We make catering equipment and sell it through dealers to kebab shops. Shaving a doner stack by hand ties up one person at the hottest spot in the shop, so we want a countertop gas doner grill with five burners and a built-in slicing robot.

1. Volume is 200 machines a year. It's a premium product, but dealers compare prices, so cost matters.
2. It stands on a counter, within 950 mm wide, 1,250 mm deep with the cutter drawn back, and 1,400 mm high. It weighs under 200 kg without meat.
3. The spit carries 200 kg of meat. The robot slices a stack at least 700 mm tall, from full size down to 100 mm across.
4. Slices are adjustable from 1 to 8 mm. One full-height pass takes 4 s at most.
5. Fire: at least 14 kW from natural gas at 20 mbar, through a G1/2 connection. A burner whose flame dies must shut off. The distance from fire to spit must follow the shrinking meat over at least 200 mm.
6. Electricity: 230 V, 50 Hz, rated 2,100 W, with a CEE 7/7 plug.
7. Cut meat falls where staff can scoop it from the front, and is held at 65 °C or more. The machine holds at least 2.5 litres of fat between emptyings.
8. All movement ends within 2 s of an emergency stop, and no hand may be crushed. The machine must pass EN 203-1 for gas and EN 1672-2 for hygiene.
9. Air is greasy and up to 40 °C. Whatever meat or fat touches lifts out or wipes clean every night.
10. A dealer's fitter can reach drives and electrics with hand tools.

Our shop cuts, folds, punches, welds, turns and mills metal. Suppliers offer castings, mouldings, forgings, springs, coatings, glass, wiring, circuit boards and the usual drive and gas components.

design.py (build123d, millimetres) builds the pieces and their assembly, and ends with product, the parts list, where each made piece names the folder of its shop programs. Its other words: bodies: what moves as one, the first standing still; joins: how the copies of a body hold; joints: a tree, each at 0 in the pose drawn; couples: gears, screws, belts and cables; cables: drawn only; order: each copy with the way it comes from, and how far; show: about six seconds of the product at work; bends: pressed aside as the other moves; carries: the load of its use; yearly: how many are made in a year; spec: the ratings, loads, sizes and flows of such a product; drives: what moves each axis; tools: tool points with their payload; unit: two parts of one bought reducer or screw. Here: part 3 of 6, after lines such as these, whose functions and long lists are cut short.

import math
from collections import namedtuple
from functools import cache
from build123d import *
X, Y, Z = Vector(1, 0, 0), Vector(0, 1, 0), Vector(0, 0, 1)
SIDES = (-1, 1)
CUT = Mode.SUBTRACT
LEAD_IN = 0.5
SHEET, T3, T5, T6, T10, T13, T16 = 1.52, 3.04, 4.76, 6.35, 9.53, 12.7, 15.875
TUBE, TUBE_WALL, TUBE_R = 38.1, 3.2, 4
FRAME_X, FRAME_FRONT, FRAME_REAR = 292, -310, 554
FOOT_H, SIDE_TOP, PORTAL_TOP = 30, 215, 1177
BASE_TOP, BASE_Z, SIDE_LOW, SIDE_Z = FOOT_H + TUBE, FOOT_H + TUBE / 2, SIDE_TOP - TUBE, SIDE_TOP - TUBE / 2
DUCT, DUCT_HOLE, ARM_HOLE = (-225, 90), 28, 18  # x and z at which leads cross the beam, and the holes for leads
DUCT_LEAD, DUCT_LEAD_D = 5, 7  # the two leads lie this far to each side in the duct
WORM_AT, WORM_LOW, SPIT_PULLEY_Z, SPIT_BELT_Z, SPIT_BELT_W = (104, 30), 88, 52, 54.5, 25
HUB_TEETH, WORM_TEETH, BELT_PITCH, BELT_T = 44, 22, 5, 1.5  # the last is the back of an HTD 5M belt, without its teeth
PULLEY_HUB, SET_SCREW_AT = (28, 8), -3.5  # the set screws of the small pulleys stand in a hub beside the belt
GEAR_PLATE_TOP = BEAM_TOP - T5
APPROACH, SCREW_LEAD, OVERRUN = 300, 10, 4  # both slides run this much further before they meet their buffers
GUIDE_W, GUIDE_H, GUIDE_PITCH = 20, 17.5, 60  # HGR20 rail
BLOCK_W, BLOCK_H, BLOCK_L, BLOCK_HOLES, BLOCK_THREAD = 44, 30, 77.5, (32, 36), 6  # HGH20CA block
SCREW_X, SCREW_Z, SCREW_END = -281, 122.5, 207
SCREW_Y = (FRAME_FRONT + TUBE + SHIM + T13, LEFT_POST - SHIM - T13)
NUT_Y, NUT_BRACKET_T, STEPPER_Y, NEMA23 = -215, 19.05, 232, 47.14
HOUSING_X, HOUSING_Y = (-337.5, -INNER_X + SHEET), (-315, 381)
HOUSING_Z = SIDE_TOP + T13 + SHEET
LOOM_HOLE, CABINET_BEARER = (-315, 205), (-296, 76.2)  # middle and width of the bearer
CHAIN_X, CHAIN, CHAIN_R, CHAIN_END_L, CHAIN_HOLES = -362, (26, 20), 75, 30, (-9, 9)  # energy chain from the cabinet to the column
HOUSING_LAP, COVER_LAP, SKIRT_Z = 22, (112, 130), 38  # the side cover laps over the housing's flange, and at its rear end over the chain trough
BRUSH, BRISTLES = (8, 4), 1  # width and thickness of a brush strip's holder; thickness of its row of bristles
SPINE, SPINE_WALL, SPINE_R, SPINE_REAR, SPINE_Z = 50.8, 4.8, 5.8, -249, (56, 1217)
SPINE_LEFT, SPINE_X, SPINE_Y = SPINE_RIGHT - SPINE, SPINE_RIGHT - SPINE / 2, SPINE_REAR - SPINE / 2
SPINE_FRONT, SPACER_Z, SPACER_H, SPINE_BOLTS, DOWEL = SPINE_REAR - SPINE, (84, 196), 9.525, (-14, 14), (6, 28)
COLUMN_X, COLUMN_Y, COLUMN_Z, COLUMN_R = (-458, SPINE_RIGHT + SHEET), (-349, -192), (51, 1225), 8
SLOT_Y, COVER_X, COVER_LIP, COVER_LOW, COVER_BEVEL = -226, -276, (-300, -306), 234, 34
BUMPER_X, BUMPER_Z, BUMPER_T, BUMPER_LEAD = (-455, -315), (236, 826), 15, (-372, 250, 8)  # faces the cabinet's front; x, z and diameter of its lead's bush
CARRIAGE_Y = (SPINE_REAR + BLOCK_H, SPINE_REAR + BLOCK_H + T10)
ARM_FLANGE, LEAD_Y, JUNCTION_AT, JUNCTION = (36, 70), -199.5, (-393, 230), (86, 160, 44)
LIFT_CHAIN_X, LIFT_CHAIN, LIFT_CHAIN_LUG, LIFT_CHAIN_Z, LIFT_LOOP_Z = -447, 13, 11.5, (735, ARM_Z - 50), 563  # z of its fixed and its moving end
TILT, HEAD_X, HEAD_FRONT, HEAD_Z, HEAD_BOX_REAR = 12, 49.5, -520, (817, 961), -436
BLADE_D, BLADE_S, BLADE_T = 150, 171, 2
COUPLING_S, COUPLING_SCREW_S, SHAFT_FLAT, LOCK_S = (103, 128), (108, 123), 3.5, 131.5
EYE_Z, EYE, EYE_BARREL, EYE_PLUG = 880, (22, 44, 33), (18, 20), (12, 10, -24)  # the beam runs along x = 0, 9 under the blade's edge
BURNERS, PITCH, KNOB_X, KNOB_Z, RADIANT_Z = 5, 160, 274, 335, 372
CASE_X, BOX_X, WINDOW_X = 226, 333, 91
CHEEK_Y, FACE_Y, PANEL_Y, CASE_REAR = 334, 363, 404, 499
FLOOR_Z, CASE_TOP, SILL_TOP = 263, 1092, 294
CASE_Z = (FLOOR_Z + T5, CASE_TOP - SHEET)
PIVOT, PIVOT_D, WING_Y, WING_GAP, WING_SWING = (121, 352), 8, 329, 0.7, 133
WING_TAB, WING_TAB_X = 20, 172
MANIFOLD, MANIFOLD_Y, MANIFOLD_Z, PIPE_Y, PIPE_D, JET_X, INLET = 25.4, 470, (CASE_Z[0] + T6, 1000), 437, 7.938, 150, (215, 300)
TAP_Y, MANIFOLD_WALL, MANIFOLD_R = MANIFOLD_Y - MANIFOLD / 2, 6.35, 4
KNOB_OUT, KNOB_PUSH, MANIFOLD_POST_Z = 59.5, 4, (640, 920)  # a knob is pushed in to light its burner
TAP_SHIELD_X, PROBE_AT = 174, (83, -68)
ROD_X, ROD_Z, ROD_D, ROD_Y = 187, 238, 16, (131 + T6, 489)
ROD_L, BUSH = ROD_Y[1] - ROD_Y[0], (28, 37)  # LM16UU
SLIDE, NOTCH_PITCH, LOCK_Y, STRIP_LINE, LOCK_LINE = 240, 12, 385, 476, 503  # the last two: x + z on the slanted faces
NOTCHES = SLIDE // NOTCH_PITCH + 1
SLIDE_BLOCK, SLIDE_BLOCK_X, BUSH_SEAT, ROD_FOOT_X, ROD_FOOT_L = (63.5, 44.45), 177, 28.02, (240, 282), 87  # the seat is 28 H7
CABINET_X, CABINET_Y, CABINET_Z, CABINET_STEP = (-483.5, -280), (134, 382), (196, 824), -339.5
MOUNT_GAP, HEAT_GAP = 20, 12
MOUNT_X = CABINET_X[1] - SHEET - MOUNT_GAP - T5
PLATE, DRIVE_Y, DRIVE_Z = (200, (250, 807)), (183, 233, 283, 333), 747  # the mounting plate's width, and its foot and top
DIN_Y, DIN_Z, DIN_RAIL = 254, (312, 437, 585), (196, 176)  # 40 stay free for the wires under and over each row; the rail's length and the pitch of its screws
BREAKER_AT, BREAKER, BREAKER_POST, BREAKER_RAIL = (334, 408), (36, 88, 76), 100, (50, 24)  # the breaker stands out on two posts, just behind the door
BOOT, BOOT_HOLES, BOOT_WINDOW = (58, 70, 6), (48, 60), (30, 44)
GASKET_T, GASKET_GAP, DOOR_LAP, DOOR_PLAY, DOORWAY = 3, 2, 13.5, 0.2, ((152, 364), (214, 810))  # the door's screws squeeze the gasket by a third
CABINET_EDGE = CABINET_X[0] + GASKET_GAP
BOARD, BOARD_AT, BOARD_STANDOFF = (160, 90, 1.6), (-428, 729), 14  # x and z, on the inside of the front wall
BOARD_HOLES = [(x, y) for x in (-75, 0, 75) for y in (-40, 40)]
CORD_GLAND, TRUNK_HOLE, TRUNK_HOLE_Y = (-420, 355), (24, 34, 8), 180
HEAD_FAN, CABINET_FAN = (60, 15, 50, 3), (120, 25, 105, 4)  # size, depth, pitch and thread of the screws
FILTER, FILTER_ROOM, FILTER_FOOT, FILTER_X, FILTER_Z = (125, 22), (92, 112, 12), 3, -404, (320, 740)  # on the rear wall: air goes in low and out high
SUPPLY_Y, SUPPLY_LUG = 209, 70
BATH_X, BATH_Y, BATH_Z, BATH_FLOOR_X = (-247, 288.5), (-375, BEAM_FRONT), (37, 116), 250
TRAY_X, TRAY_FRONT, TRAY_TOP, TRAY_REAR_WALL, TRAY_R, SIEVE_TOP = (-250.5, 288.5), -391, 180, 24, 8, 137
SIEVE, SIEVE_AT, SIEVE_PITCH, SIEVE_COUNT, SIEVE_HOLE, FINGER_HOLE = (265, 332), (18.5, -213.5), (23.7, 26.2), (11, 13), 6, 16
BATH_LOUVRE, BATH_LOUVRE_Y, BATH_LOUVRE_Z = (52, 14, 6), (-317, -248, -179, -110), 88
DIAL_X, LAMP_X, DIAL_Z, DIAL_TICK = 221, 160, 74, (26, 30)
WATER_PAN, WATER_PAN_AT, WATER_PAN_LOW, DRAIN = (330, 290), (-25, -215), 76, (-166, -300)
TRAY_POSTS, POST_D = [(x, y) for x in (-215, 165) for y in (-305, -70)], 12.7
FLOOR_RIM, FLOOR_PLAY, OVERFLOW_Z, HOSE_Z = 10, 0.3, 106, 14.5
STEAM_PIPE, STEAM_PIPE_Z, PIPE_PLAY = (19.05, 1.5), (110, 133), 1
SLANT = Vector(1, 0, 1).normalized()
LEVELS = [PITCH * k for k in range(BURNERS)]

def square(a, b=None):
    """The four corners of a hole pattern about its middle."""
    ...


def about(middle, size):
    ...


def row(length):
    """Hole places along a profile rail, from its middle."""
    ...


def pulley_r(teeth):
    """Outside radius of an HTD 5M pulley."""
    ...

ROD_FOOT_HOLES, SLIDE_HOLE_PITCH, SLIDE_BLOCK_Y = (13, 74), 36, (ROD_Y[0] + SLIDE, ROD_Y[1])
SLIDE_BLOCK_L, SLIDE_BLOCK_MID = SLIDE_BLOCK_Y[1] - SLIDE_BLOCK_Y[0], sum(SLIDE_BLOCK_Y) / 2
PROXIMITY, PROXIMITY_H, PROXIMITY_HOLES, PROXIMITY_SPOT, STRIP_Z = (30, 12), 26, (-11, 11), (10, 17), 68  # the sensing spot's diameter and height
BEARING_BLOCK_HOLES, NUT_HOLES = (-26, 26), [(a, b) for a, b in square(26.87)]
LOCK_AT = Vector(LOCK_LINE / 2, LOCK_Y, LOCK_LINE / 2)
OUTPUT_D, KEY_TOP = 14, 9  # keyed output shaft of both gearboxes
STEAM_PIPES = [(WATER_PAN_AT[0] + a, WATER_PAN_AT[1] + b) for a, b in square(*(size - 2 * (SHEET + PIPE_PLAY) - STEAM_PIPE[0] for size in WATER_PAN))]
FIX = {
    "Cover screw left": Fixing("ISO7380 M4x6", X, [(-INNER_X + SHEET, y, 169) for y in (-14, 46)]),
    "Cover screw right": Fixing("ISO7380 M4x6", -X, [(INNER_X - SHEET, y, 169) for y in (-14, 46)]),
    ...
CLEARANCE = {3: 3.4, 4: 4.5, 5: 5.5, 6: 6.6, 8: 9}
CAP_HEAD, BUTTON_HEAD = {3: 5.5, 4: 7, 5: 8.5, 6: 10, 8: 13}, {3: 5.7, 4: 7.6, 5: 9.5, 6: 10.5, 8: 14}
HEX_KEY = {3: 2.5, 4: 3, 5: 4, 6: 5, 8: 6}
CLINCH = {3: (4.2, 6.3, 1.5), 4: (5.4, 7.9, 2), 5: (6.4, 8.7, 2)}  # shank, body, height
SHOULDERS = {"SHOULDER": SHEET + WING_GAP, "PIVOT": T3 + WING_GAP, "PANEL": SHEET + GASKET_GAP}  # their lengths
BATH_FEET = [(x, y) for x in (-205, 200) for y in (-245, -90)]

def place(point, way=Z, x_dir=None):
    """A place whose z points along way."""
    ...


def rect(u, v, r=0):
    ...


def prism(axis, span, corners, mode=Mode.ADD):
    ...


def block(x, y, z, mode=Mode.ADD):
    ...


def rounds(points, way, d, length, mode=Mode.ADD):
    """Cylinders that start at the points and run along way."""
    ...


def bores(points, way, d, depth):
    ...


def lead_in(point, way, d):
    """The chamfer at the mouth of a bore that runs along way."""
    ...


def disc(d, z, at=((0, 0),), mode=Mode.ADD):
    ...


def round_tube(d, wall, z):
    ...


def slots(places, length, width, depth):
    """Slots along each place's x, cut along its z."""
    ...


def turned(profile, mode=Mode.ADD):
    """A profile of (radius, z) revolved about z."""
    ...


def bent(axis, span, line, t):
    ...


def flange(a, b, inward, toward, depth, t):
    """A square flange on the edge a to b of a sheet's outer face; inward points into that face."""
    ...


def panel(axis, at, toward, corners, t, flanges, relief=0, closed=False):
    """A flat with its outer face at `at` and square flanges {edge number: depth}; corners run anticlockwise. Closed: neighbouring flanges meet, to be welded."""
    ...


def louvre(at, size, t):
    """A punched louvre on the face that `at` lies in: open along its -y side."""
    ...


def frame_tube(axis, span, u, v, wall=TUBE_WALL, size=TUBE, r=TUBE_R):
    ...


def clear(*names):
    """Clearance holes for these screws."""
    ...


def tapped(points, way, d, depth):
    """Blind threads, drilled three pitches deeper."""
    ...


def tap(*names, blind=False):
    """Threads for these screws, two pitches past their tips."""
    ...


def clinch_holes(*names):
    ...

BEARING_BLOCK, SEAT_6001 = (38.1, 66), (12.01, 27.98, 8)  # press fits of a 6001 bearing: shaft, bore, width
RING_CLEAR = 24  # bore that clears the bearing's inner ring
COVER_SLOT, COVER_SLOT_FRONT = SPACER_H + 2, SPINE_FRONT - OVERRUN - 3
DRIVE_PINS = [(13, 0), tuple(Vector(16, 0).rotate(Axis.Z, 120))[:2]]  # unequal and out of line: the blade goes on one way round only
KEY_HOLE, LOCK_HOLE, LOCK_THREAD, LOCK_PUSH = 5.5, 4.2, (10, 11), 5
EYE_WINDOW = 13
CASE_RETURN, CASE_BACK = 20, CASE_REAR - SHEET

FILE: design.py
def wing(side):
    low, high = FLOOR_Z - WING_GAP - SHEET, CASE_TOP + WING_GAP + SHEET
    line = [(side * x, y) for x, y in ((113, 357), (123, 334), (141, WING_Y), (CASE_X - 1, WING_Y))][::side]
    bent("z", (CASE_Z[0] + 1, CASE_Z[1] - 4), line, SHEET)
    root = (side * 146, side * 200)
    block(root, (WING_Y, WING_Y + SHEET), (low + 2 * SHEET, high - 2 * SHEET))
    for z, inward in ((low, Z), (high, -Z)):
        flange((root[0], WING_Y, z), (root[1], WING_Y, z), inward, Y, 8, SHEET)
        ear = [(146, WING_Y + 8), (200, WING_Y + 8), (200, WING_Y + 16, 6), (PIVOT[0] + 4, PIVOT[1] + 9, 6), (PIVOT[0] - 9, PIVOT[1] + 9, 7), (PIVOT[0] - 9, PIVOT[1] - 9, 7)]
        prism("z", sorted((z, z + inward.Z * SHEET)), [(side * x, *rest) for x, *rest in ear])
        bores([(side * PIVOT[0], PIVOT[1], z)], inward, PIVOT_D + 0.2, SHEET)


def make_wing_right():
    with BuildPart() as part:
        wing(1)
    return part.part


def make_wing_left():
    with BuildPart() as part:
        wing(-1)
    return part.part


def make_wing_tab():  # a hook swings the hot wing by it
    with BuildPart() as part:
        prism("z", (0, SHEET), [(-WING_TAB / 2, -WING_TAB, 3), (WING_TAB / 2, -WING_TAB, 3), (WING_TAB / 2, 0), (-WING_TAB / 2, 0)])
        disc(6, (0, SHEET), [(0, -12)], CUT)
    return part.part


def make_radiant_strip():
    with BuildPart() as part:
        prism("z", (0, SHEET), rect((-110, 110), (-13, 10), 2))
        disc(CLEARANCE[4], (0, SHEET), [(s * 103, 0) for s in SIDES], CUT)
    return part.part


def make_manifold():  # the taps are screwed in with gas thread sealant
    with BuildPart() as part:
        frame_tube("z", MANIFOLD_Z, KNOB_X, MANIFOLD_Y, MANIFOLD_WALL, MANIFOLD, MANIFOLD_R)
        bores([(KNOB_X, TAP_Y, KNOB_Z + k) for k in LEVELS], Y, 10, MANIFOLD_WALL)
        bores([(KNOB_X - MANIFOLD / 2, MANIFOLD_Y, INLET[1])], X, 12, MANIFOLD_WALL)
    return part.part


def make_manifold_cap():
    with BuildPart() as part:
        prism("z", (0, T3), rect(about(0, MANIFOLD), about(0, MANIFOLD), MANIFOLD_R))
    return part.part


def make_manifold_foot():  # closes the manifold, and leads the pull of the hose into the burner's floor
    with BuildPart() as part:
        prism("z", (CASE_Z[0], MANIFOLD_Z[0]), rect(about(KNOB_X, 64), about(MANIFOLD_Y, 32), 4))
        tap("Manifold foot screw")
    return part.part


def make_manifold_post():
    with BuildPart() as part:
        round_tube(POST_D, (POST_D - 5) / 2, (0, CASE_BACK - MANIFOLD_Y - MANIFOLD / 2))
    return part.part


PIPE_X, PIPE_WALL = (JET_X + 4, KNOB_X - 12), 1


def make_gas_pipe():
    with BuildPart() as part:
        round_tube(PIPE_D, PIPE_WALL, (0, PIPE_X[1] - PIPE_X[0]))
    return part.part


def make_rod_plate():
    top, foot = ROD_Z + 13, SIDE_TOP + T6
    with BuildPart() as part:
        prism("z", about(0, T6), [(ROD_X - 13, top, 12.5), (ROD_X - 13, ROD_Z - 6, 8), (ROD_X + 3, SIDE_TOP, 4), (ROD_FOOT_X[1], SIDE_TOP), (ROD_FOOT_X[1], foot),
                                  (STRIP_LINE - foot, foot), (STRIP_LINE - top, top)])
        disc(CLEARANCE[6], about(0, T6), [(ROD_X, ROD_Z)], CUT)
    return part.part


def make_rod_foot():  # reaches in under the bracket to where that is 20 deep
    with BuildPart() as part:
        prism("z", (0, T6), rect(ROD_FOOT_X, about(0, ROD_FOOT_L)))
        disc(CLEARANCE[6], (0, T6), [(271, k - ROD_FOOT_L / 2) for k in ROD_FOOT_HOLES], CUT)
    return part.part


STRIP = Plane((STRIP_LINE / 2, 0, STRIP_LINE / 2), Y, SLANT)


def make_notched_strip():
    with BuildPart() as part:
        prism("z", (-T3, 0), rect(ROD_Y, (-20, 18)))
        slots([place((LOCK_Y - k * NOTCH_PITCH, 0, 0), -Z, Y) for k in range(NOTCHES)], 14, 6.3, T3)
    return part.part


def make_slide_block():
    (width, height), x = SLIDE_BLOCK, ROD_X - SLIDE_BLOCK_X
    with BuildPart() as part:
        block(about(0, width), about(0, SLIDE_BLOCK_L), (FLOOR_Z - height, FLOOR_Z))
        bores([(x, -SLIDE_BLOCK_L / 2, ROD_Z)], Y, BUSH_SEAT, SLIDE_BLOCK_L)
        lead_in((x, -SLIDE_BLOCK_L / 2, ROD_Z), Y, BUSH_SEAT)
        bores([(x, s * SLIDE_HOLE_PITCH / 2, FLOOR_Z) for s in SIDES], -Z, 6, FLOOR_Z - ROD_Z)
    return part.part


BUSH_FLOAT, BUSH_TIGHT = 0.5, 0.04


def make_floating_bush():  # on the left rod; its play takes up the growth of the hot floor
    with BuildPart() as part:
        disc(BUSH_SEAT + BUSH_TIGHT, (0, BUSH[1]))
        chamfer(part.edges().filter_by(GeomType.CIRCLE).sort_by(Axis.Z)[-1], LEAD_IN)
        disc(ROD_D + BUSH_FLOAT, (0, BUSH[1]), mode=CUT)
    return part.part


def make_lock_bracket():
    with BuildPart() as part:
        bent("y", (360, PANEL_Y - 2), [(268, LOCK_LINE - 268), (LOCK_LINE - FLOOR_Z, FLOOR_Z), (210.5, FLOOR_Z)], T5)
        bores([LOCK_AT], -SLANT, 10, T5)
        tap("Lock screw")
    return part.part


# ---------------------------------------------------------------- cabinet

def make_cabinet_body():
    right, (front, rear) = CABINET_X[1], CABINET_Y
    with BuildPart() as part:
        bent("z", (CABINET_Z[0], CABINET_Z[1] - SHEET), [(CABINET_EDGE, front), (right, front), (right, rear)], SHEET)
        block((CABINET_STEP, 0), (0, 400), (0, HOUSING_Z + 0.8), CUT)
        clinch_holes("Front plug screw", "Side plug screw")
    return part.part


def make_cabinet_back():
    rear = CABINET_Y[1]
    with BuildPart() as part:
        block((CABINET_EDGE, CABINET_X[1] - SHEET), (rear - SHEET, rear), (CABINET_Z[0], CABINET_Z[1] - SHEET))
        block((CABINET_STEP, 0), (0, 400), (0, HOUSING_Z + 0.8), CUT)
        bores([(FILTER_X, rear, z) for z in FILTER_Z], -Y, FILTER_ROOM[1], SHEET)
        clear("Fan filter screw")
        clinch_holes("Exit filter screw")
    return part.part


def make_cabinet_top():
    with BuildPart() as part:
        prism("z", (CABINET_Z[1] - SHEET, CABINET_Z[1]), rect((CABINET_EDGE, CABINET_X[1]), CABINET_Y, 2))
        clinch_holes("Earth screw")
    return part.part


def make_cabinet_floor():
    with BuildPart() as part:
        line = [(CABINET_EDGE, CABINET_Z[0]), (CABINET_STEP, CABINET_Z[0]), (CABINET_STEP, HOUSING_Z), (CABINET_X[1] - SHEET, HOUSING_Z)]
        bent("y", (CABINET_Y[0] + SHEET, CABINET_Y[1] - SHEET), line, T3)
        bores([(*LOOM_HOLE, HOUSING_Z)], Z, DUCT_HOLE, T3)
        block(about(CABINET_X[1], 10), about(CABINET_Y[0], 10), (HOUSING_Z, HOUSING_Z + T3), CUT)
        disc(16.3, (CABINET_Z[0], CABINET_Z[0] + T3), [CORD_GLAND], CUT)
        prism("z", (CABINET_Z[0], CABINET_Z[0] + T3), rect(about(CHAIN_X, TRUNK_HOLE[0]), about(TRUNK_HOLE_Y, TRUNK_HOLE[1]), TRUNK_HOLE[2]), CUT)
        clear("Cabinet screw", "Fixed chain screw")
    return part.part


DOOR_FRAME = ((CABINET_Y[0] + SHEET, CABINET_Y[1] - SHEET), (CABINET_Z[0] + T3, CABINET_Z[1] - SHEET))


def grown(spans, by):
    return [(low - by, high + by) for low, high in spans]

def make_door_frame():  # the gasket's face
    x = (CABINET_EDGE, CABINET_EDGE + T3)
    with BuildPart() as part:
        prism("x", x, rect(*DOOR_FRAME))
        prism("x", x, rect(*DOORWAY, 1), CUT)
        tap("Door screw")
    return part.part


def make_cabinet_door():  # a lid without slots that laps over the top and both walls
    face, lap = CABINET_X[0] - SHEET, SHEET + DOOR_PLAY
    with BuildPart() as part:
        panel("x", face, X, rect(*grown([CABINET_Y], lap), (CABINET_Z[0], CABINET_Z[1] + lap)), SHEET, dict.fromkeys((1, 2, 3), DOOR_LAP), closed=True)
        prism("x", (face, CABINET_X[0]), rect(*map(about, BREAKER_AT, BOOT_WINDOW), 2), CUT)
        bores(FIX["Door screw"].points, -X, PIVOT_D + 0.6, SHOULDERS["PANEL"])
        clear("Boot screw")
        clinch_holes("Door earth screw")
    return part.part


def make_heat_shield():  # air rises between it and the wall that the radiants shine on
    wall, (front, rear) = CABINET_X[1] - SHEET, about(sum(CABINET_Y) / 2, 208)
    with BuildPart() as part:
        bent("z", (280, 807), [(wall, front - 14), (wall, front), (wall - HEAT_GAP, front), (wall - HEAT_GAP, rear), (wall, rear), (wall, rear + 14)], SHEET)
        bores(FIX["Mounting plate screw"].points, X, 11, MOUNT_GAP)
    return part.part


def make_mounting_plate():
    with BuildPart() as part:
        prism("x", (MOUNT_X, MOUNT_X + T5), rect(about(DIN_Y, PLATE[0]), PLATE[1], 3))
        clear("Mounting plate screw")
        tap("Drive screw", "DIN rail screw", "Supply screw")
        bores([(MOUNT_X, y, z) for _, y, z in FIX["Breaker rail screw"].points], X, 5, T5)
    return part.part


def make_controller_board():
    with BuildPart() as part:
        block(about(0, BOARD[0]), about(0, BOARD[1]), (0, BOARD[2]))
        disc(3.2, (0, BOARD[2]), BOARD_HOLES, CUT)
    return part.part


# ---------------------------------------------------------------- water bath

BATH_SIDE_X, BATH_NOTCH = (BATH_X[1] - SHEET, BATH_X[1]), (FRAME_FRONT - 1.5, BASE_TOP + 1.5)  # the notch clears the right base rail
DIAL_TICKS = [[Vector(DIAL_X, BATH_Y[0], DIAL_Z) + way * r for r in DIAL_TICK] for way in (X, Z, -X, -Z)]


def pan_outline(inset=0, r=0):
    return rect(*(about(middle, size - 2 * inset) for middle, size in zip(WATER_PAN_AT, WATER_PAN)), r)


def make_bath_case(ticks=True):  # a hood, seal welded with its side and the water pan: what spills runs down outside, and never into the heater's room
    (front, rear), (low, top), left, right = BATH_Y, BATH_Z, BATH_X[0], BATH_SIDE_X[0]
    with BuildPart() as part:
        panel("z", top, -Z, rect((left, right), BATH_Y), SHEET, dict.fromkeys((0, 2, 3), top - low), closed=True)
        block((BATH_FLOOR_X, right), (rear - SHEET, rear), (low, BATH_NOTCH[1]), CUT)
        prism("z", (top - SHEET, top), pan_outline(SHEET, 3), CUT)
        bores([(DIAL_X, front, DIAL_Z), (LAMP_X, front, DIAL_Z)], Y, 10.3, SHEET)
        bores([(DUCT[0], rear, DUCT[1])], -Y, DUCT_HOLE, SHEET)
        clear("Thermostat screw")
        clinch_holes("Bath screw", "Bath earth screw")
        for a, b in DIAL_TICKS * ticks:
            block((min(a.X, b.X) - 0.1, max(a.X, b.X) + 0.1), (front, front + 0.3), (min(a.Z, b.Z) - 0.1, max(a.Z, b.Z) + 0.1), CUT)
    return part.part


def make_bath_floor():  # closes the heater's room from below, and comes off only with a key
    inset, low, notch = SHEET + FLOOR_PLAY, BATH_Z[0], BATH_NOTCH[0]
    (front, rear), left, right = (BATH_Y[0] + inset, BATH_Y[1] - inset), BATH_X[0] + inset, BATH_X[1] - inset
    with BuildPart() as part:
        floor = [(left, front), (right, front), (right, notch), (BATH_FLOOR_X, notch), (BATH_FLOOR_X, rear), (left, rear)]
        panel("z", low, Z, floor, SHEET, dict.fromkeys((0, 4, 5), FLOOR_RIM))
        disc(CLINCH[5][0], (low, low + SHEET), BATH_FEET, CUT)
        disc(35, (low, low + SHEET), [DRAIN], CUT)
        clear("Tray screw")
    return part.part


def make_bath_side(louvres=True):
    (front, rear), (low, top), notch = BATH_Y, BATH_Z, BATH_NOTCH
    with BuildPart() as part:
        prism("x", BATH_SIDE_X, [(front, low), (notch[0], low), notch, (rear, notch[1]), (rear, top), (front, top)])
        for y in BATH_LOUVRE_Y * louvres:
            louvre(place((BATH_X[1], y, BATH_LOUVRE_Z), X), BATH_LOUVRE, SHEET)
    return part.part


def make_bath_tray():  # the fat container, 2.8 l: it stands on the case, and is lifted 7 and drawn forward to be emptied and washed; its corners are seal welded
    low, high = BATH_Z[1], TRAY_TOP - BATH_Z[1]
    with BuildPart() as part:
        panel("z", low, Z, rect(TRAY_X, (TRAY_FRONT, BATH_Y[1])), SHEET, {0: high, 1: high, 2: TRAY_REAR_WALL, 3: high}, closed=True)
        fillet(part.edges().filter_by(Axis.X).group_by(Axis.Z)[-1].group_by(Axis.Y)[-1], TRAY_R)
        disc(STEAM_PIPE[0] + 0.2, (low, low + SHEET), STEAM_PIPES, CUT)
    return part.part


def make_steam_pipe():  # lets steam up to the meat, is the tray's overflow, 7 under its lowest rim, and keeps it in place by a corner of the water pan
    with BuildPart() as part:
        round_tube(*STEAM_PIPE, STEAM_PIPE_Z)
    return part.part


def make_water_pan():  # seal welded at its corners and under the case's deck
    with BuildPart() as part:
        panel("z", WATER_PAN_LOW, Z, pan_outline(), SHEET, dict.fromkeys(range(4), BATH_Z[1] - SHEET - WATER_PAN_LOW), closed=True)
        disc(27, (WATER_PAN_LOW, WATER_PAN_LOW + SHEET), [DRAIN], CUT)
    return part.part


def make_tray_post():  # leads the tray's load from the deck to the floor and its feet
    with BuildPart() as part:
        disc(POST_D, (0, BATH_Z[1] - BATH_Z[0] - 2 * SHEET))
        tapped([(0, 0, 0)], Z, 5, 11)
    return part.part


FINGER_AT = [(s * (SIEVE_COUNT[0] - 1) / 2 * SIEVE_PITCH[0], 0) for s in SIDES]
SIEVE_HOLES = [((i - (SIEVE_COUNT[0] - 1 - k) / 2) * SIEVE_PITCH[0], (j - (SIEVE_COUNT[1] - 1 - k) / 2) * SIEVE_PITCH[1])
               for k in (0, 1) for i in range(SIEVE_COUNT[0] - k) for j in range(SIEVE_COUNT[1] - k)]


def make_perforated_plate():
    leg, half = SIEVE_TOP - BATH_Z[1] - SHEET, SIEVE[1] / 2
    with BuildPart() as part:
        bent("x", about(0, SIEVE[0]), [(half, -leg), (half, 0), (-half, 0), (-half, -leg)], SHEET)
        with BuildSketch():
            with Locations(*[p for p in SIEVE_HOLES if p not in FINGER_AT]):
                Circle(SIEVE_HOLE / 2)
        extrude(amount=-SHEET, mode=CUT)
        disc(FINGER_HOLE, (-SHEET, 0), FINGER_AT, CUT)
    return part.part


# ---------------------------------------------------------------- bought parts

def hexagon(flats, z, mode=Mode.ADD):
    with BuildSketch(Plane.XY.offset(z[0])) as sketch:
        RegularPolygon(flats / 2, 6, major_radius=False)
    extrude(sketch.sketch, z[1] - z[0], mode=mode)


def slab(width, height, z, r=0, mode=Mode.ADD):
    prism("z", z, rect(about(0, width), about(0, height), r), mode)


@cache
def make_fixing(standard):
    kind, size = standard.split()
    d, length = int(size.lstrip("M").split("x")[0]), float(size.split("x")[1])
    r, key = d / 2, HEX_KEY[d]
    shank = [(0, -length), (r - 0.1 * d, -length), (r, 0.1 * d - length)]
    with BuildPart() as part:
        if kind == "ISO4762":
            head = CAP_HEAD[d] / 2
            turned(shank + [(r, 0), (head, 0), (head, 0.9 * d), (head - 0.1 * d, d), (0, d)])
            hexagon(key, (0.45 * d, d), CUT)
        elif kind == "ISO7380":
            head = BUTTON_HEAD[d] / 2
            turned(shank + [(r, 0), (head, 0), (head, 0.08 * d), (0.85 * head, 0.3 * d), (0.45 * head, 0.55 * d), (0, 0.55 * d)])
            hexagon(HEX_KEY.get(d - 1, key - 1), (0.2 * d, d), CUT)
        elif kind == "ISO10642":
            turned(shank + [(r, -0.62 * d), (1.12 * d, 0), (0, 0)])
            hexagon(key - 1, (-0.4 * d, 0), CUT)
        elif kind == "ISO4026":
            turned(shank + [(r, 0), (0, 0)])
            hexagon(r, (-0.6 * d, 0), CUT)
        elif kind in SHOULDERS:
            neck = SHOULDERS[kind]
            turned(shank + [(r, 0), (PIVOT_D / 2, 0), (PIVOT_D / 2, neck), (6, neck), (6, neck + 2), (5.5, neck + 2.5), (0, neck + 2.5)])
            hexagon(key - 1, (neck, neck + 2.5), CUT)
        elif kind == "STUD":
            turned([(0, 0), (r, 0), (r, length - 0.1 * d), (r - 0.1 * d, length), (0, length)])
        else:
            head = 0.875 * d
            dome = [(r, 0), (head, 0), (0.85 * head, 0.3 * d), (0.5 * head, 0.5 * d), (0, 0.6 * d)]
            turned(dome + [(u, -length - z) for u, z in dome[::-1]])
    return part.part


@cache
def make_clinch_nut(d):
    shank, body, high = CLINCH[d]
    with BuildPart() as part:
        turned([(d / 2, -0.9), (shank / 2, -0.9), (shank / 2, 0), (body / 2, 0), (body / 2, high), (d / 2, high)])
    return part.part


@cache
def make_nut(d, flats, high):
    with BuildPart() as part:
        hexagon(flats, (0, high))
        disc(d, (0, high), mode=CUT)
    return part.part


def make_lock_nut():  # ISO 7040 M6
    with BuildPart() as part:
        hexagon(10, (0, 5.2))
        disc(9, (5.2, 7))
        disc(6, (0, 7), mode=CUT)
    return part.part


@cache
def make_ring(bore, outside, width):
    """Bearing rings, bushes, washers, standoffs and pins."""
    with BuildPart() as part:
        disc(outside, (0, width))
        if bore:
            disc(bore, (0, width), mode=CUT)
    return part.part


@cache
def make_stud_pad(top_d, foot_d, high, d, stud):
    """Feet and buffers: the pad stands on z = 0, its stud points down."""
    with BuildPart() as part:
        turned([(0, -stud), (d / 2, -stud), (d / 2, 0), (top_d / 2, 0), (foot_d / 2, high, 2), (0, high)])
    return part.part


def make_weld_stud():
    with BuildPart() as part:
        turned([(0, 0), (4.5, 0), (4.5, 0.9), (2, 0.9), (2, 9.6), (1.6, 10), (0, 10)])
    return part.part


def make_blanking_plug():
    """Four spring prongs catch behind the tube's wall."""
    with BuildPart() as part:
        turned([(6.4, -8), (6.7, -8), (7.3, -TUBE_WALL - 0.6), (6.9, -TUBE_WALL), (6.9, 0), (7.8, 0), (7.5, 0.8), (0, 0.8), (0, 0), (6.4, 0)])
        slab(20, 5, (-8, 0), mode=CUT)
        slab(5, 20, (-8, 0), mode=CUT)
    return part.part


@cache
def make_grommet(hole, length):
    """Its lip lies on z = 0; the sleeve is 0.3 over the hole."""
    r = hole / 2
    with BuildPart() as part:
        turned([(r - 1.8, -length), (r - 0.3, -length), (r + 0.15, 0.6 - length), (r + 0.15, 0), (r + 1.5, 0), (r + 1.5, 1.5), (r - 1.8, 1.5)])
    return part.part


def make_membrane_grommet(length, sides):
    """Its membrane keeps out fingers and wash water."""
    with BuildPart() as part:
        add(make_grommet(DUCT_HOLE, length))
        disc(DUCT_HOLE - 2, (0, 1.5))
        disc(DUCT_LEAD_D, (0, 1.5), [(s * DUCT_LEAD, 0) for s in sides], CUT)
    return part.part


def make_trunk_grommet():
    width, length, r = TRUNK_HOLE
    with BuildPart() as part:
        for grown, z, mode in ((0.15, (-T3, 0), Mode.ADD), (1.5, (0, 1.5), Mode.ADD), (-1.5, (-T3, 1.5), CUT)):
            slab(width + 2 * grown, length + 2 * grown, z, r + grown, mode)
    return part.part


def make_chain_end():
    """It grips both trunks; its top lies on z = 0."""
    with BuildPart() as part:
        slab(CHAIN[0], CHAIN_END_L, (-CHAIN[1], 0), 1)
        prism("y", about(0, CHAIN_END_L), rect(about(0, 20.4), about(-CHAIN[1] / 2, 10.2), 4), CUT)
        disc(4, (-CHAIN[1] / 2, 0), [(0, k) for k in CHAIN_HOLES], CUT)
    return part.part


@cache
def make_slot_brush():
    """It lies along an edge of a slot in the side cover, and its bristles reach to the slot's middle. They are left out where the spacer parts them."""
    edge, y = COVER_SLOT / 2, (COVER_SLOT_FRONT - 1, COVER_LAP[0])
    with BuildPart() as part:
        block(about(0, BRUSH[1]), y, (edge, edge + BRUSH[0]))
        block(about(0, BRISTLES), y, (0.1, edge))
        block(about(0, BRUSH[1]), about(SPINE_Y, SPINE + 1), about(0, SPACER_H + 1), CUT)
    return part.part


def make_safety_bumper():
    x, z, d = BUMPER_LEAD
    with BuildPart() as part:
        prism("y", (COLUMN_Y[1], COLUMN_Y[1] + BUMPER_T), rect(BUMPER_X, BUMPER_Z, 6))
        fillet(part.faces().sort_by(Axis.Y)[-1].edges(), 4)
        rounds([(x, COLUMN_Y[1], z)], -Y, d, SHEET)
    return part.part


def make_lift_chain_end():
    with BuildPart() as part:
        slab(LIFT_CHAIN, CHAIN_END_L, (0, LIFT_CHAIN), 1)
        block((0, LIFT_CHAIN_LUG + 5), about(0, CHAIN_END_L), (0, 4))
        prism("y", about(0, CHAIN_END_L), rect(about(0, 10.6), about(LIFT_CHAIN / 2, 6.4), 1), CUT)
        disc(CLEARANCE[4], (0, 4), [(LIFT_CHAIN_LUG, k) for k in CHAIN_HOLES], CUT)
    return part.part


def make_taper_cone():
    with BuildPart() as part:
        turned([(12.5, 1.25), (18, 1.25), (22, 16.25), (12.5, 16.25)])
    return part.part


def make_taper_cup():
    with BuildPart() as part:
        turned([(17.75, 0), (26, 0), (26, 13), (21.2, 13)])
    return part.part


def make_lip_seal(shaft, bore, width):
    a, b, back = shaft / 2, bore / 2, width - 1.5
    with BuildPart() as part:
        turned([(b - 1.5, 0.5), (b, 0.5), (b, width), (a + 1, width), (a, width / 2 - 0.5), (a, width / 2 - 1.5), (a + 2, width / 2 - 1.5), (a + 2.5, back), (b - 1.5, back)])
    return part.part


def make_key(width, length, high):
    with BuildPart() as part:
        with BuildSketch():
            SlotOverall(length, width)
        extrude(amount=high)
    return part.part


def make_pulley(teeth, width, bore, key=0, flanged=True, hub=False):
    """Drawn to the tips of its teeth."""
    r, low = pulley_r(teeth), -PULLEY_HUB[1] * hub
    with BuildPart() as part:
        disc(2 * r, (0, width))
        if flanged:
            disc(2 * r + 4.5, (0, 1.5))
            disc(2 * r + 4.5, (width - 1.5, width))
        if hub:
            disc(PULLEY_HUB[0], (low, 0))
            bores([(0, 0, SET_SCREW_AT)], X, 4, r)
        disc(bore, (low, width), mode=CUT)
        if key:
            block((0, bore / 2 + 0.42 * key), about(0, key), (low, width), CUT)
    return part.part


def make_belt(teeth, span, width):
    """A closed belt round two pulleys, at the origin and at x = span; only its back is drawn."""
    r0, r1 = (pulley_r(n) for n in teeth)
    sin = (r0 - r1) / span
    cos = math.sqrt(1 - sin * sin)
    with BuildPart() as part:
        with BuildSketch():
            for grown, mode in ((BELT_T, Mode.ADD), (0, CUT)):
                a, b = r0 + grown, r1 + grown
                with BuildLine():
                    left = ThreePointArc((a * sin, a * cos), (-a, 0), (a * sin, -a * cos))
                    right = ThreePointArc((span + b * sin, -b * cos), (span + b, 0), (span + b * sin, b * cos))
                    Line(left @ 1, right @ 0)
                    Line(right @ 1, left @ 0)
                make_face(mode=mode)
        extrude(amount=width)
    return part.part


def keyed_shaft(z, key_z):
    disc(OUTPUT_D, z)
    block((0, KEY_TOP), about(0, 5), key_z)


def guide_section(play):
    w = GUIDE_W / 2 + play
    half = [(w, 0), (w, 7), (w - 2, 9), (w - 2, 12), (w, 14), (w, GUIDE_H + play)]
    return half + [(-u, v) for u, v in half[::-1]]


@cache
def make_guide_rail(length):
    with BuildPart() as part:
        prism("x", about(0, length), guide_section(0))
        disc(6, (0, GUIDE_H), [(k, 0) for k in row(length)], CUT)
        disc(9.5, (9, GUIDE_H), [(k, 0) for k in row(length)], CUT)
    return part.part


@cache
def make_guide_block():
    with BuildPart() as part:
        block(about(0, 50.5), about(0, BLOCK_W), (4.6, BLOCK_H))
        prism("x", about(0, BLOCK_L), rect(about(0, BLOCK_W - 1), (4.6, BLOCK_H - 1), 2))
        prism("x", about(0, BLOCK_L), guide_section(0.02), CUT)
        disc(5, (BLOCK_H - BLOCK_THREAD, BLOCK_H), square(*BLOCK_HOLES[::-1]), CUT)
    return part.part


BALL, BALL_AT, GROOVE, GROOVE_TURNS = 3.175, 8.2, 3.4, 5  # diameter of the balls, their distance from the axis, the groove's width and the turns in each of its lengths
GROOVE_ENDS = [NUT_Y + SCREW_LEAD * (GROOVE_TURNS * k - 4) for k in range(9)]


def make_ball_screw():
    """Its right-hand groove is drawn in lengths that end in round pockets."""
    with BuildPart() as groove:
        with BuildLine():
            path = Helix(SCREW_LEAD, GROOVE_TURNS * SCREW_LEAD - 0.1, BALL_AT)
        with BuildSketch(Plane(path @ 0, z_dir=path % 0)):
            Circle(GROOVE / 2)
        sweep(path=path, is_frenet=True)
    with BuildPart() as part:
        disc(SEAT_6001[0], (SCREW_Y[0] - 8, SCREW_Y[1] + 8))
        disc(16, SCREW_Y)
        disc(10, (SCREW_Y[1], SCREW_END))
        with Locations(*[(BALL_AT, 0, y) for y in GROOVE_ENDS]):
            Sphere(GROOVE / 2 + 0.2, mode=CUT)
        for y in GROOVE_ENDS[:-1]:
            add(Pos(Z=y) * groove.part, mode=CUT)
    return part.part


def make_ball_nut():  # drawn with its balls, six to a turn, which run in the screw's groove
    with BuildPart() as part:
        disc(48, (-10, 0))
        slab(40, 48, (-10, 0), mode=Mode.INTERSECT)
        disc(28, (0, 47))
        disc(16.04, (-10, 47), mode=CUT)
        disc(CLEARANCE[5], (-10, 0), NUT_HOLES, CUT)
        with Locations(*[Vector(BALL_AT, 0, SCREW_LEAD * (k + 0.5) / 6).rotate(Axis.Z, 60 * k + 30) for k in range(3, 21)]):
            Sphere(BALL / 2)
    return part.part


def make_coupling(outside, length, first, second, set_screws=()):
    with BuildPart() as part:
        disc(outside, (0, length))
        disc(first, (0, length / 2), mode=CUT)
        disc(second, (length / 2, length), mode=CUT)
        turned(rect((outside / 2 - 1, outside), about(length / 2, 4)), CUT)
        for z in set_screws:
            bores([(0, 0, z)], X, 4, outside / 2)
    return part.part


def make_nema23_motor(length):
    """Stator, end shields and encoder cap; the shaft points along z from the flange."""
    with BuildPart() as part:
        slab(57, 57, (-5, 0), 4)
        disc(56, (18 - length, -5))
        disc(48, (-length, 18 - length))
        disc(38.1, (0, 1.6))
        disc(8.04, (4 - length, 1.6), mode=CUT)
        disc(29, (26 - length, -12), mode=CUT)
        disc(CLEARANCE[4] + 0.5, (-5, 0), square(NEMA23), CUT)
    return part.part


def make_nema23_rotor(length, shaft):
    with BuildPart() as part:
        disc(8, (5 - length, shaft))
        disc(28, (26.1 - length, -12.1))
        block((SHAFT_FLAT, 4), (-4, 4), (shaft - 9, shaft), CUT)
    return part.part


WORM_H = GEAR_PLATE_TOP - T5 - WORM_LOW


def make_worm_gearbox():
    with BuildPart() as part:
        prism("z", (0, WORM_H), rect((-40, 40), (-38, 48), 10))
        prism("x", (-54, -40), rect(about(30, 57), about(WORM_H / 2, 57), 4))
        disc(14.04, (0, WORM_H - 6), mode=CUT)
        disc(53, (18, WORM_H - 18), mode=CUT)
        disc(6, (WORM_H - 12, WORM_H), square(46), CUT)
    return part.part


def make_worm_output():
    end = SPIT_PULLEY_Z - PULLEY_HUB[1] - WORM_LOW
    with BuildPart() as part:
        keyed_shaft((end, WORM_H - 8), (end + 1, -9))
        disc(52, (18.1, WORM_H - 18.1))
    return part.part


def make_spit_motor():
    with BuildPart() as part:
        slab(57, 57, (0, 80), 8)
        disc(48, (80, 98))
    return part.part


def make_lift_gearbox():
    with BuildPart() as part:
        disc(60, (-62, 0))
        slab(60, 60, (-80, -62), 4)
        disc(40, (0, 3))
        disc(14.04, (-30, 3), mode=CUT)
        disc(41, (-45, -25), mode=CUT)
        disc(5, (-10, 0), square(36.8), CUT)
    return part.part


def make_lift_output():
    with BuildPart() as part:
        keyed_shaft((-30, 32), (5, 30))
        disc(40, (-44.9, -25.1))
    return part.part


def make_lift_servo():
    with BuildPart() as part:
        slab(60, 60, (-180, -80), 7)
        slab(58, 58, (-218, -180), 10)
        disc(52, (-244, -218))
        block((-10, 10), (-36, -29), (-145, -120))
    return part.part


@cache
def make_proximity_switch():
    """It senses through the round spot on its +y side, between its screws."""
    with BuildPart() as part:
        slab(*PROXIMITY, (0, PROXIMITY_H), 1.5)
        bores([(0, PROXIMITY[1] / 2, PROXIMITY_SPOT[1])], -Y, PROXIMITY_SPOT[0], 0.2)
        disc(CLEARANCE[3], (0, PROXIMITY_H), [(k, 0) for k in PROXIMITY_HOLES], CUT)
    return part.part


PLUG_L = 15
POWER_PLUGS = [(x, SPINE_FRONT - 22, JUNCTION_AT[1] - JUNCTION[1] / 2 - PLUG_L) for x in (-424, -398, -372)]  # servo, power trunk, signal trunk
LEAD_PLUGS = dict(zip(("sensor", "knife", "upper switch", "lower switch", "start", "screen", "stop"), (
    (x, SPINE_FRONT - out, JUNCTION_AT[1] + JUNCTION[1] / 2 + PLUG_L) for out, xs in ((13, (-424, -403, -361)), (33, (-424, -403, -382, -361))) for x in xs)))
BUMPER_PLUG = (-411, SPINE_FRONT - 37, POWER_PLUGS[0][2])


def make_junction_box():
    (x, z), (width, height, depth) = JUNCTION_AT, JUNCTION
    with BuildPart() as part:
        prism("y", (SPINE_FRONT - depth, SPINE_FRONT), rect(about(x, width), about(z, height), 4))
        prism("y", (SPINE_FRONT - 4, SPINE_FRONT), rect(about(SPINE_X, 14), about(z, height + 64), 4))
        rounds(POWER_PLUGS, Z, 22, PLUG_L + 2)
        rounds([BUMPER_PLUG], Z, 10, PLUG_L + 2)
        rounds(LEAD_PLUGS.values(), -Z, 15, PLUG_L + 2)
        clear("Junction box screw")
    return part.part


def make_lead_clamp():
    middle = LEAD_Y - CARRIAGE_Y[1]
    with BuildPart() as part:
        slab(8, 40, (0, 2), 2)
        slab(8, 20, (0, middle + 4.5))
        bores([(-4, -3, middle)], X, 6, 8)
        bores([(-4, 4, middle)], X, 4, 8)
        disc(CLEARANCE[4], (0, 2), [(0, s * 15) for s in SIDES], CUT)
    return part.part


STAY_L, COVER_STAY_L, TROUGH_STAY_L = SPINE_LEFT - COLUMN_X[0] - SHEET, COVER_X - SHEET - COLUMN_X[1], -FRAME_X - HOUSING_X[0] - SHEET


@cache
def make_hex_standoff(length):
    with BuildPart() as part:
        hexagon(8, (0, length))
        disc(5, (-7, 0))
        disc(5, (length - 12, length), mode=CUT)
    return part.part


def make_touchscreen():
    with BuildPart() as part:
        slab(60, 100, (-SHEET, 0.5), 1)
        slab(68, 108, (-24, -SHEET), 3)
    return part.part


def make_stop_collar():
    with BuildPart() as part:
        turned([(0, -14), (11, -14), (11, 0), (15, 0), (15, 5), (14.3, 5), (14.3, 8), (15, 8), (15, 18), (13, 18), (13, 26), (0, 26)])
    return part.part


def make_stop_mushroom():
    with BuildPart() as part:
        turned([(13.05, 22), (15, 22), (16, 44, 0), (15.5, 49, 3), (0, 50), (0, 30), (13.05, 30)])
    return part.part


def make_stop_contacts():
    with BuildPart() as part:
        slab(34, 30, (-42, -SHEET), 2)
        disc(22, (-15, 0), mode=CUT)
    return part.part


def make_start_button():
    with BuildPart() as part:
        turned([(0, -24), (6, -24), (6, -14), (8, -14), (8, 0), (9.5, 0), (9, 1.5), (6.5, 1.5), (6.5, 1), (6, 1), (6, 4, 0.8), (0, 4)])
    return part.part


def make_fan(size, depth, pitch, screw):
    with BuildPart() as part:
        slab(size, size, (0, depth), 4)
        disc(size - 3, (0, depth), mode=CUT)
        disc(0.43 * size, (0, depth - 1))
        with PolarLocations(size / 3, 7):
            Box(0.3 * size, 1, depth - 2, rotation=(0, 0, 25), align=(Align.CENTER, Align.CENTER, Align.MIN))
        with PolarLocations(0.35 * size, 4, 45):
            Box(size / 3, 2.5, 2, align=(Align.CENTER, Align.CENTER, Align.MIN))
        disc(screw, (0, depth), square(pitch), CUT)
    return part.part


def make_distance_sensor():
    """It looks along z through the window in its threaded barrel; its plug is at the back."""
    (width, height, depth), (d, length), (plug_d, plug_l, plug_at) = EYE, EYE_BARREL, EYE_PLUG
    with BuildPart() as part:
        prism("z", (-depth, 0), rect(about(0, width), (d / 2 + 2 - height, d / 2 + 2), 3))
        disc(d, (0, length))
        disc(EYE_WINDOW, (length - 0.3, length), mode=CUT)
        disc(plug_d, (-depth - plug_l, -depth), [(0, plug_at)])
    return part.part


def make_spindle_lock():
    with BuildPart() as part:
        disc(LOCK_THREAD[0], (-12, 0))
        hexagon(14, (0, 8))
        disc(4.04, (-12, 8), mode=CUT)
        disc(7.04, (-1 - LOCK_PUSH, 4), mode=CUT)
    return part.part


def make_spindle_lock_pin():
    tip, knob = RING_CLEAR / 2 + 0.5 - HEAD_X, 8 + LOCK_PUSH
    with BuildPart() as part:
        turned([(0, tip), (1.5, tip), (2, tip + 0.5), (2, -1), (3.5, -1), (3.5, 4), (2, 4), (2, knob), (6, knob), (6, knob + 4, 1.5), (0, knob + 4)])
    return part.part


def make_blade():
    r = BLADE_D / 2
    with BuildPart() as part:
        turned([(8, 0), (r - 10, 0), (r, BLADE_T - 0.05), (r, BLADE_T), (8, BLADE_T)])
        disc(3.2, (0, BLADE_T), DRIVE_PINS, CUT)
    return part.part


def make_blade_screw():
    with BuildPart() as part:
        turned([(0, -12), (4, -12), (4, 0), (10, 0), (10, 3), (8, 4), (0, 4)])
        hexagon(5, (0.5, 4), CUT)
    return part.part


RADIANT_Y, MESH_T, VENTURI_END, YOKE_X = FACE_Y + 2 * SHEET + 1, 1, 132, (JET_X - 5.5, JET_X - 4)
PLAQUE = (-90, 90), (-62, 56)


@cache
def make_radiant_plenum():
    axis = (KNOB_Z - RADIANT_Z, RADIANT_Y - PIPE_Y)
    with BuildPart() as part:
        slab(220, 156, (-1.5, 0), 3)
        slab(190, 148, (-45, -1.5), 6)
        block((-60, -30), about(axis[0], 26), (axis[1], -44))
        block((VENTURI_END - 12, YOKE_X[1]), about(axis[0], 28), about(axis[1], 14))  # a yoke before the venturi holds the jet on its axis
        block((VENTURI_END - 12, YOKE_X[0]), about(axis[0], 25), about(axis[1], 14), CUT)
        rounds([(-60, *axis)], X, 26, VENTURI_END + 60)
        block(*PLAQUE, (-12, 0), CUT)
        block((-87, 87), (-59, 53), (-43.5, 0), CUT)
        block((-58, -32), about(axis[0], 20), (axis[1], -43), CUT)
        bores([(-58, *axis)], X, 23, VENTURI_END + 58)
        slots([place((YOKE_X[0], axis[0], axis[1] - 7), X, Z)], 20.2, 6.2, 2)
        disc(CLEARANCE[4], (-1.5, 0), [(s * 103, STRIP_Z) for s in SIDES], CUT)
        disc(6, (-45, 0), [PROBE_AT], CUT)
    return part.part


@cache
def make_radiant_plaque():
    with BuildPart() as part:
        block(*PLAQUE, (-12, 0))
        block((-0.7, 0.7), PLAQUE[1], (-3, 0), CUT)
        with GridLocations(30, 30, 6, 3):
            Cylinder(0.7, 30, mode=CUT)
    return part.part


@cache
def make_wire_mesh():
    pitch, wire = 6, 1
    with BuildPart() as part:
        with BuildSketch() as sketch:
            Rectangle(220, 156.5)
            with Locations(*[(s * 103, STRIP_Z) for s in SIDES]):
                Circle(4.75, mode=CUT)
        face = sketch.face()
        openings = [at * Wire.make_rect(pitch - wire, pitch - wire) for at in GridLocations(pitch, pitch, 31, 26).locations]
        extrude(Face(face.outer_wire(), [*face.inner_wires(), *openings]), MESH_T, dir=Z, clean=False)
    return part.part


@cache
def make_thermocouple():
    with BuildPart() as part:
        turned([(0, -55), (4.5, -55), (4.5, -45), (3, -45), (3, -2), (1, 1.4), (0, 1.4)])
        rounds([(0, 0, 0.75)], Y, 1.2, 16)  # the tip lies in the flame, between plaque and mesh
    return part.part


TAP_OUT, TAP_FRONT = TAP_Y - PIPE_Y, TAP_Y - PANEL_Y - SHEET


@cache
def make_gas_tap():
    with BuildPart() as part:
        slab(22, 22, (0, 44), 3)
        disc(10, (-7, 0))
        rounds([(0, 0, TAP_OUT)], -X, 14, 22)
        rounds([(0, 0, 10)], -Y, 14, 28)
        block((0, 36), (-5, 5), (36, 44))
        disc(10, (44, TAP_FRONT), [(31, 0)])
        disc(5, (-7, 2), mode=CUT)
        disc(12.04, (2, 40), mode=CUT)
        disc(8.04, (40, 44), mode=CUT)
        bores([(0, 0, TAP_OUT)], -X, 5, 22)
        bores([(-12, 0, TAP_OUT)], -X, PIPE_D, 10)
        disc(4, (TAP_FRONT - 9, TAP_FRONT), [(31, 0)], CUT)
    return part.part


@cache
def make_tap_plug():
    with BuildPart() as part:
        disc(12, (2.02, 39.98))
        disc(5, (2, TAP_OUT + 2.5), mode=CUT)
        bores([(0, 0, TAP_OUT)], Y, 4.5, 6)
        slab(10.04, 4.04, (30 - KNOB_PUSH, 35), mode=CUT)
        disc(8.04, (30 - KNOB_PUSH, 40), mode=CUT)
    return part.part


@cache
def make_tap_stem():
    """Its blade turns the plug; pushed in against a spring, it holds the flame failure valve open."""
    with BuildPart() as part:
        disc(8, (30, KNOB_OUT + 17))
        slab(10, 4, (30, 35))
        block((3, 4), (-4, 4), (KNOB_OUT, KNOB_OUT + 17), CUT)
    return part.part


KNOB_TIGHT = 0.08


def knob_socket(d, flat, z):
    with BuildSketch(Plane.XY.offset(z[0])) as sketch:
        Circle(d / 2)
        with Locations((flat, 0)):
            Rectangle(d, d, align=(Align.MIN, Align.CENTER), mode=CUT)
    extrude(sketch.sketch, z[1] - z[0], mode=CUT)


@cache
def make_gas_knob():
    with BuildPart() as part:
        turned([(0, 0), (25, 0), (24, 10, 3), (0, 11)])
        prism("x", (-6, 6), [(-24, 8), (23, 8), (20, 25, 5), (-23, 25, 3)])
        knob_socket(8 - KNOB_TIGHT, 3, (0, 17))
        disc(5, (9.5, 11), [(17, 0)], CUT)
    return part.part

@cache
def make_gas_jet():
    with BuildPart() as part:
        hexagon(13, (-16, 4))
        disc(6, (4, 14))
        disc(PIPE_D, (-16, -4), mode=CUT)
        disc(4, (-4, 11), mode=CUT)
        disc(1.4, (11, 14), mode=CUT)
    return part.part


INLET_REACH = (KNOB_X - MANIFOLD / 2 - INLET[0], 40)


def make_gas_inlet():
    with BuildPart() as part:
        rounds([(-8, 0, 0)], X, 17, INLET_REACH[0] + 8)
        disc(27, (-12, INLET_REACH[1]))
        hexagon(27.2, (INLET_REACH[1] - 10, INLET_REACH[1]))
        disc(20.955, (INLET_REACH[1] - 15, INLET_REACH[1]), mode=CUT)  # ISO 228 G1/2
        bores([(0, 0, 0)], X, 12, INLET_REACH[0])
        disc(14, (-8, INLET_REACH[1]), mode=CUT)
    return part.part


def make_slide_rod():
    with BuildPart() as part:
        disc(ROD_D, (0, ROD_L))
        tapped([(0, 0, 0)], Z, 6, 12)
        tapped([(0, 0, ROD_L)], -Z, 6, 12)
    return part.part


def make_plunger_body():
    with BuildPart() as part:
        disc(10, (-10, 0))
        hexagon(14, (0, 15))
        disc(6.04, (-10, 15), mode=CUT)
        disc(8.04, (-6, 7), mode=CUT)
    return part.part


def make_plunger_pin():
    with BuildPart() as part:
        turned([(0, -22.5), (2.4, -22.5), (3, -21.9), (3, -6), (4, -6), (4, 1), (3, 1), (3, 15), (5, 15), (5, 21), (11.5, 23, 1.5), (11.5, 31, 2), (0, 32)])
    return part.part


@cache
def make_din_rail(length, pitch, screw):
    with BuildPart() as part:
        half = [(13.5, 0), (13.5, 6.5), (17.5, 6.5), (17.5, 7.5), (12.5, 7.5), (12.5, 1)]
        prism("x", about(0, length), half + [(-u, v) for u, v in half[::-1]])
        disc(CLEARANCE[screw], (0, 1), [(x, 0) for x in about(0, pitch)], CUT)
    return part.part


DIN_MODULES = {  # name: what it is, y, row, (width, height, depth), grams
    "Terminal strip": ("DIN rail terminal strip, three levels, 84 ways, 32 A, with earth terminals and fuses", DIN_Y, 0, (186, 80, 84), 750),
    "Drive contactor": ("contactor 24 V coil, 48 V 40 A DC contacts, with mirror contact and precharge resistor", 178.5, 1, (45, 77, 86), 420),
    "Backup contactor": ("contactor 24 V coil, 48 V 40 A DC contacts, with mirror contact", 224, 1, (45, 77, 86), 400),
    "Brake relay": ("motor brake relay 24 V coil, three NC contacts 48 V 16 A, with 2.2 ohm resistors", 256, 1, (18, 90, 70), 160),
    "Mains filter": ("mains filter 230 V 16 A", 290.5, 1, (50, 90, 70), 480),
    "Drive supply": ("power supply 230 V to 48 V 20 A 960 W, 30 A peak for 4 s, with wall lugs", SUPPLY_Y, 2, (110, 125, 132), 2100),
    "Logic supply": ("power supply 230 V to 24 V 2.5 A 60 W", 286, 2, (32, 90, 104), 330),
    "Safety relay": ("two-channel safety relay 24 V, with feedback loop", 318.5, 2, (23, 100, 118), 190),
    "Network gateway": ("remote service gateway 24 V 3 W", 342.5, 2, (23, 90, 90), 200),
}


def make_din_module(width, height, depth):
    """Its two spring catches hook behind the lips of an EN 60715 rail."""
    with BuildPart() as part:
        slab(width, height, (4, depth - 14), 1)
        slab(width, height - 36, (depth - 14, depth), 1)
        prism("x", about(0, width), [(-17.5, 4), (17.5, 4), (16.9, 5.6), (16.9, 6.5), (17.5, 6.5), (17.5, 7.5), (-17.5, 7.5), (-17.5, 6.5), (-16.9, 6.5), (-16.9, 5.6)], CUT)
        for side in SIDES:
            block(about(0, width), (side * 19, side * 21), (4, 22), CUT)
            block(about(0, width), (side * 16.5, side * 17.5), (7.5, 22), CUT)
    return part.part


@cache
def make_motor_drive():
    with BuildPart() as part:
        slab(34, 118, (0, 2), 2)
        slab(34, 96, (2, 66), 1)
        slab(10, 84, (66, 76))
        disc(CLEARANCE[4], (0, 2), [(0, s * 54) for s in SIDES], CUT)
    return part.part


def make_drive_supply():
    size = DIN_MODULES["Drive supply"][3]
    with BuildPart() as part:
        add(make_din_module(*size))
        for side in SIDES:
            block(about(0, 20), (side * (size[1] / 2 - 2), side * size[1] / 2), (0, 4))
            block(about(0, 20), (side * size[1] / 2, side * (SUPPLY_LUG + 6)), (0, 2))
        disc(CLEARANCE[4], (0, 2), [(0, s * SUPPLY_LUG) for s in SIDES], CUT)
    return part.part


def make_circuit_breaker():
    with BuildPart() as part:
        add(make_din_module(*BREAKER))
        slab(16, 8, (BREAKER[2], BREAKER[2] + 11), 2)
    return part.part


def make_breaker_boot():
    """The breaker's toggle is worked through it."""
    (width, height, frame), (u, v) = BOOT, BOOT_WINDOW
    with BuildPart() as part:
        slab(width, height, (0, frame), 4)
        slab(u + 3, v + 3, (frame, 15), 5)
        slab(u, v, (0, 13.5), 3.5, CUT)
        disc(3, (0, frame), square(*BOOT_HOLES), CUT)
    return part.part


def make_door_gasket():
    """Drawn at its free thickness."""
    x = (CABINET_EDGE - GASKET_T, CABINET_EDGE)
    with BuildPart() as part:
        prism("x", x, rect(*grown(DOOR_FRAME, -1), 2))
        prism("x", x, rect(*grown(DOORWAY, 1), 2), CUT)
        bores(FIX["Door screw"].points, -X, PIVOT_D, GASKET_T)
    return part.part


@cache
def make_filter_housing():
    """Its slats fall outward, and overlap."""
    (size, depth), (width, height, room) = FILTER, FILTER_ROOM
    with BuildPart() as part:
        slab(size, size, (0, depth), 4)
        slab(width, height, (0, room), mode=CUT)
        for v in range(-42, 43, 12):
            prism("x", about(0, width), [(v, room), (v + 9, room), (v + 9 + room - depth, depth), (v + room - depth, depth)], CUT)
        disc(9, (FILTER_FOOT, depth), square(CABINET_FAN[2]), CUT)
        disc(CLEARANCE[4], (0, FILTER_FOOT), square(CABINET_FAN[2]), CUT)
    return part.part
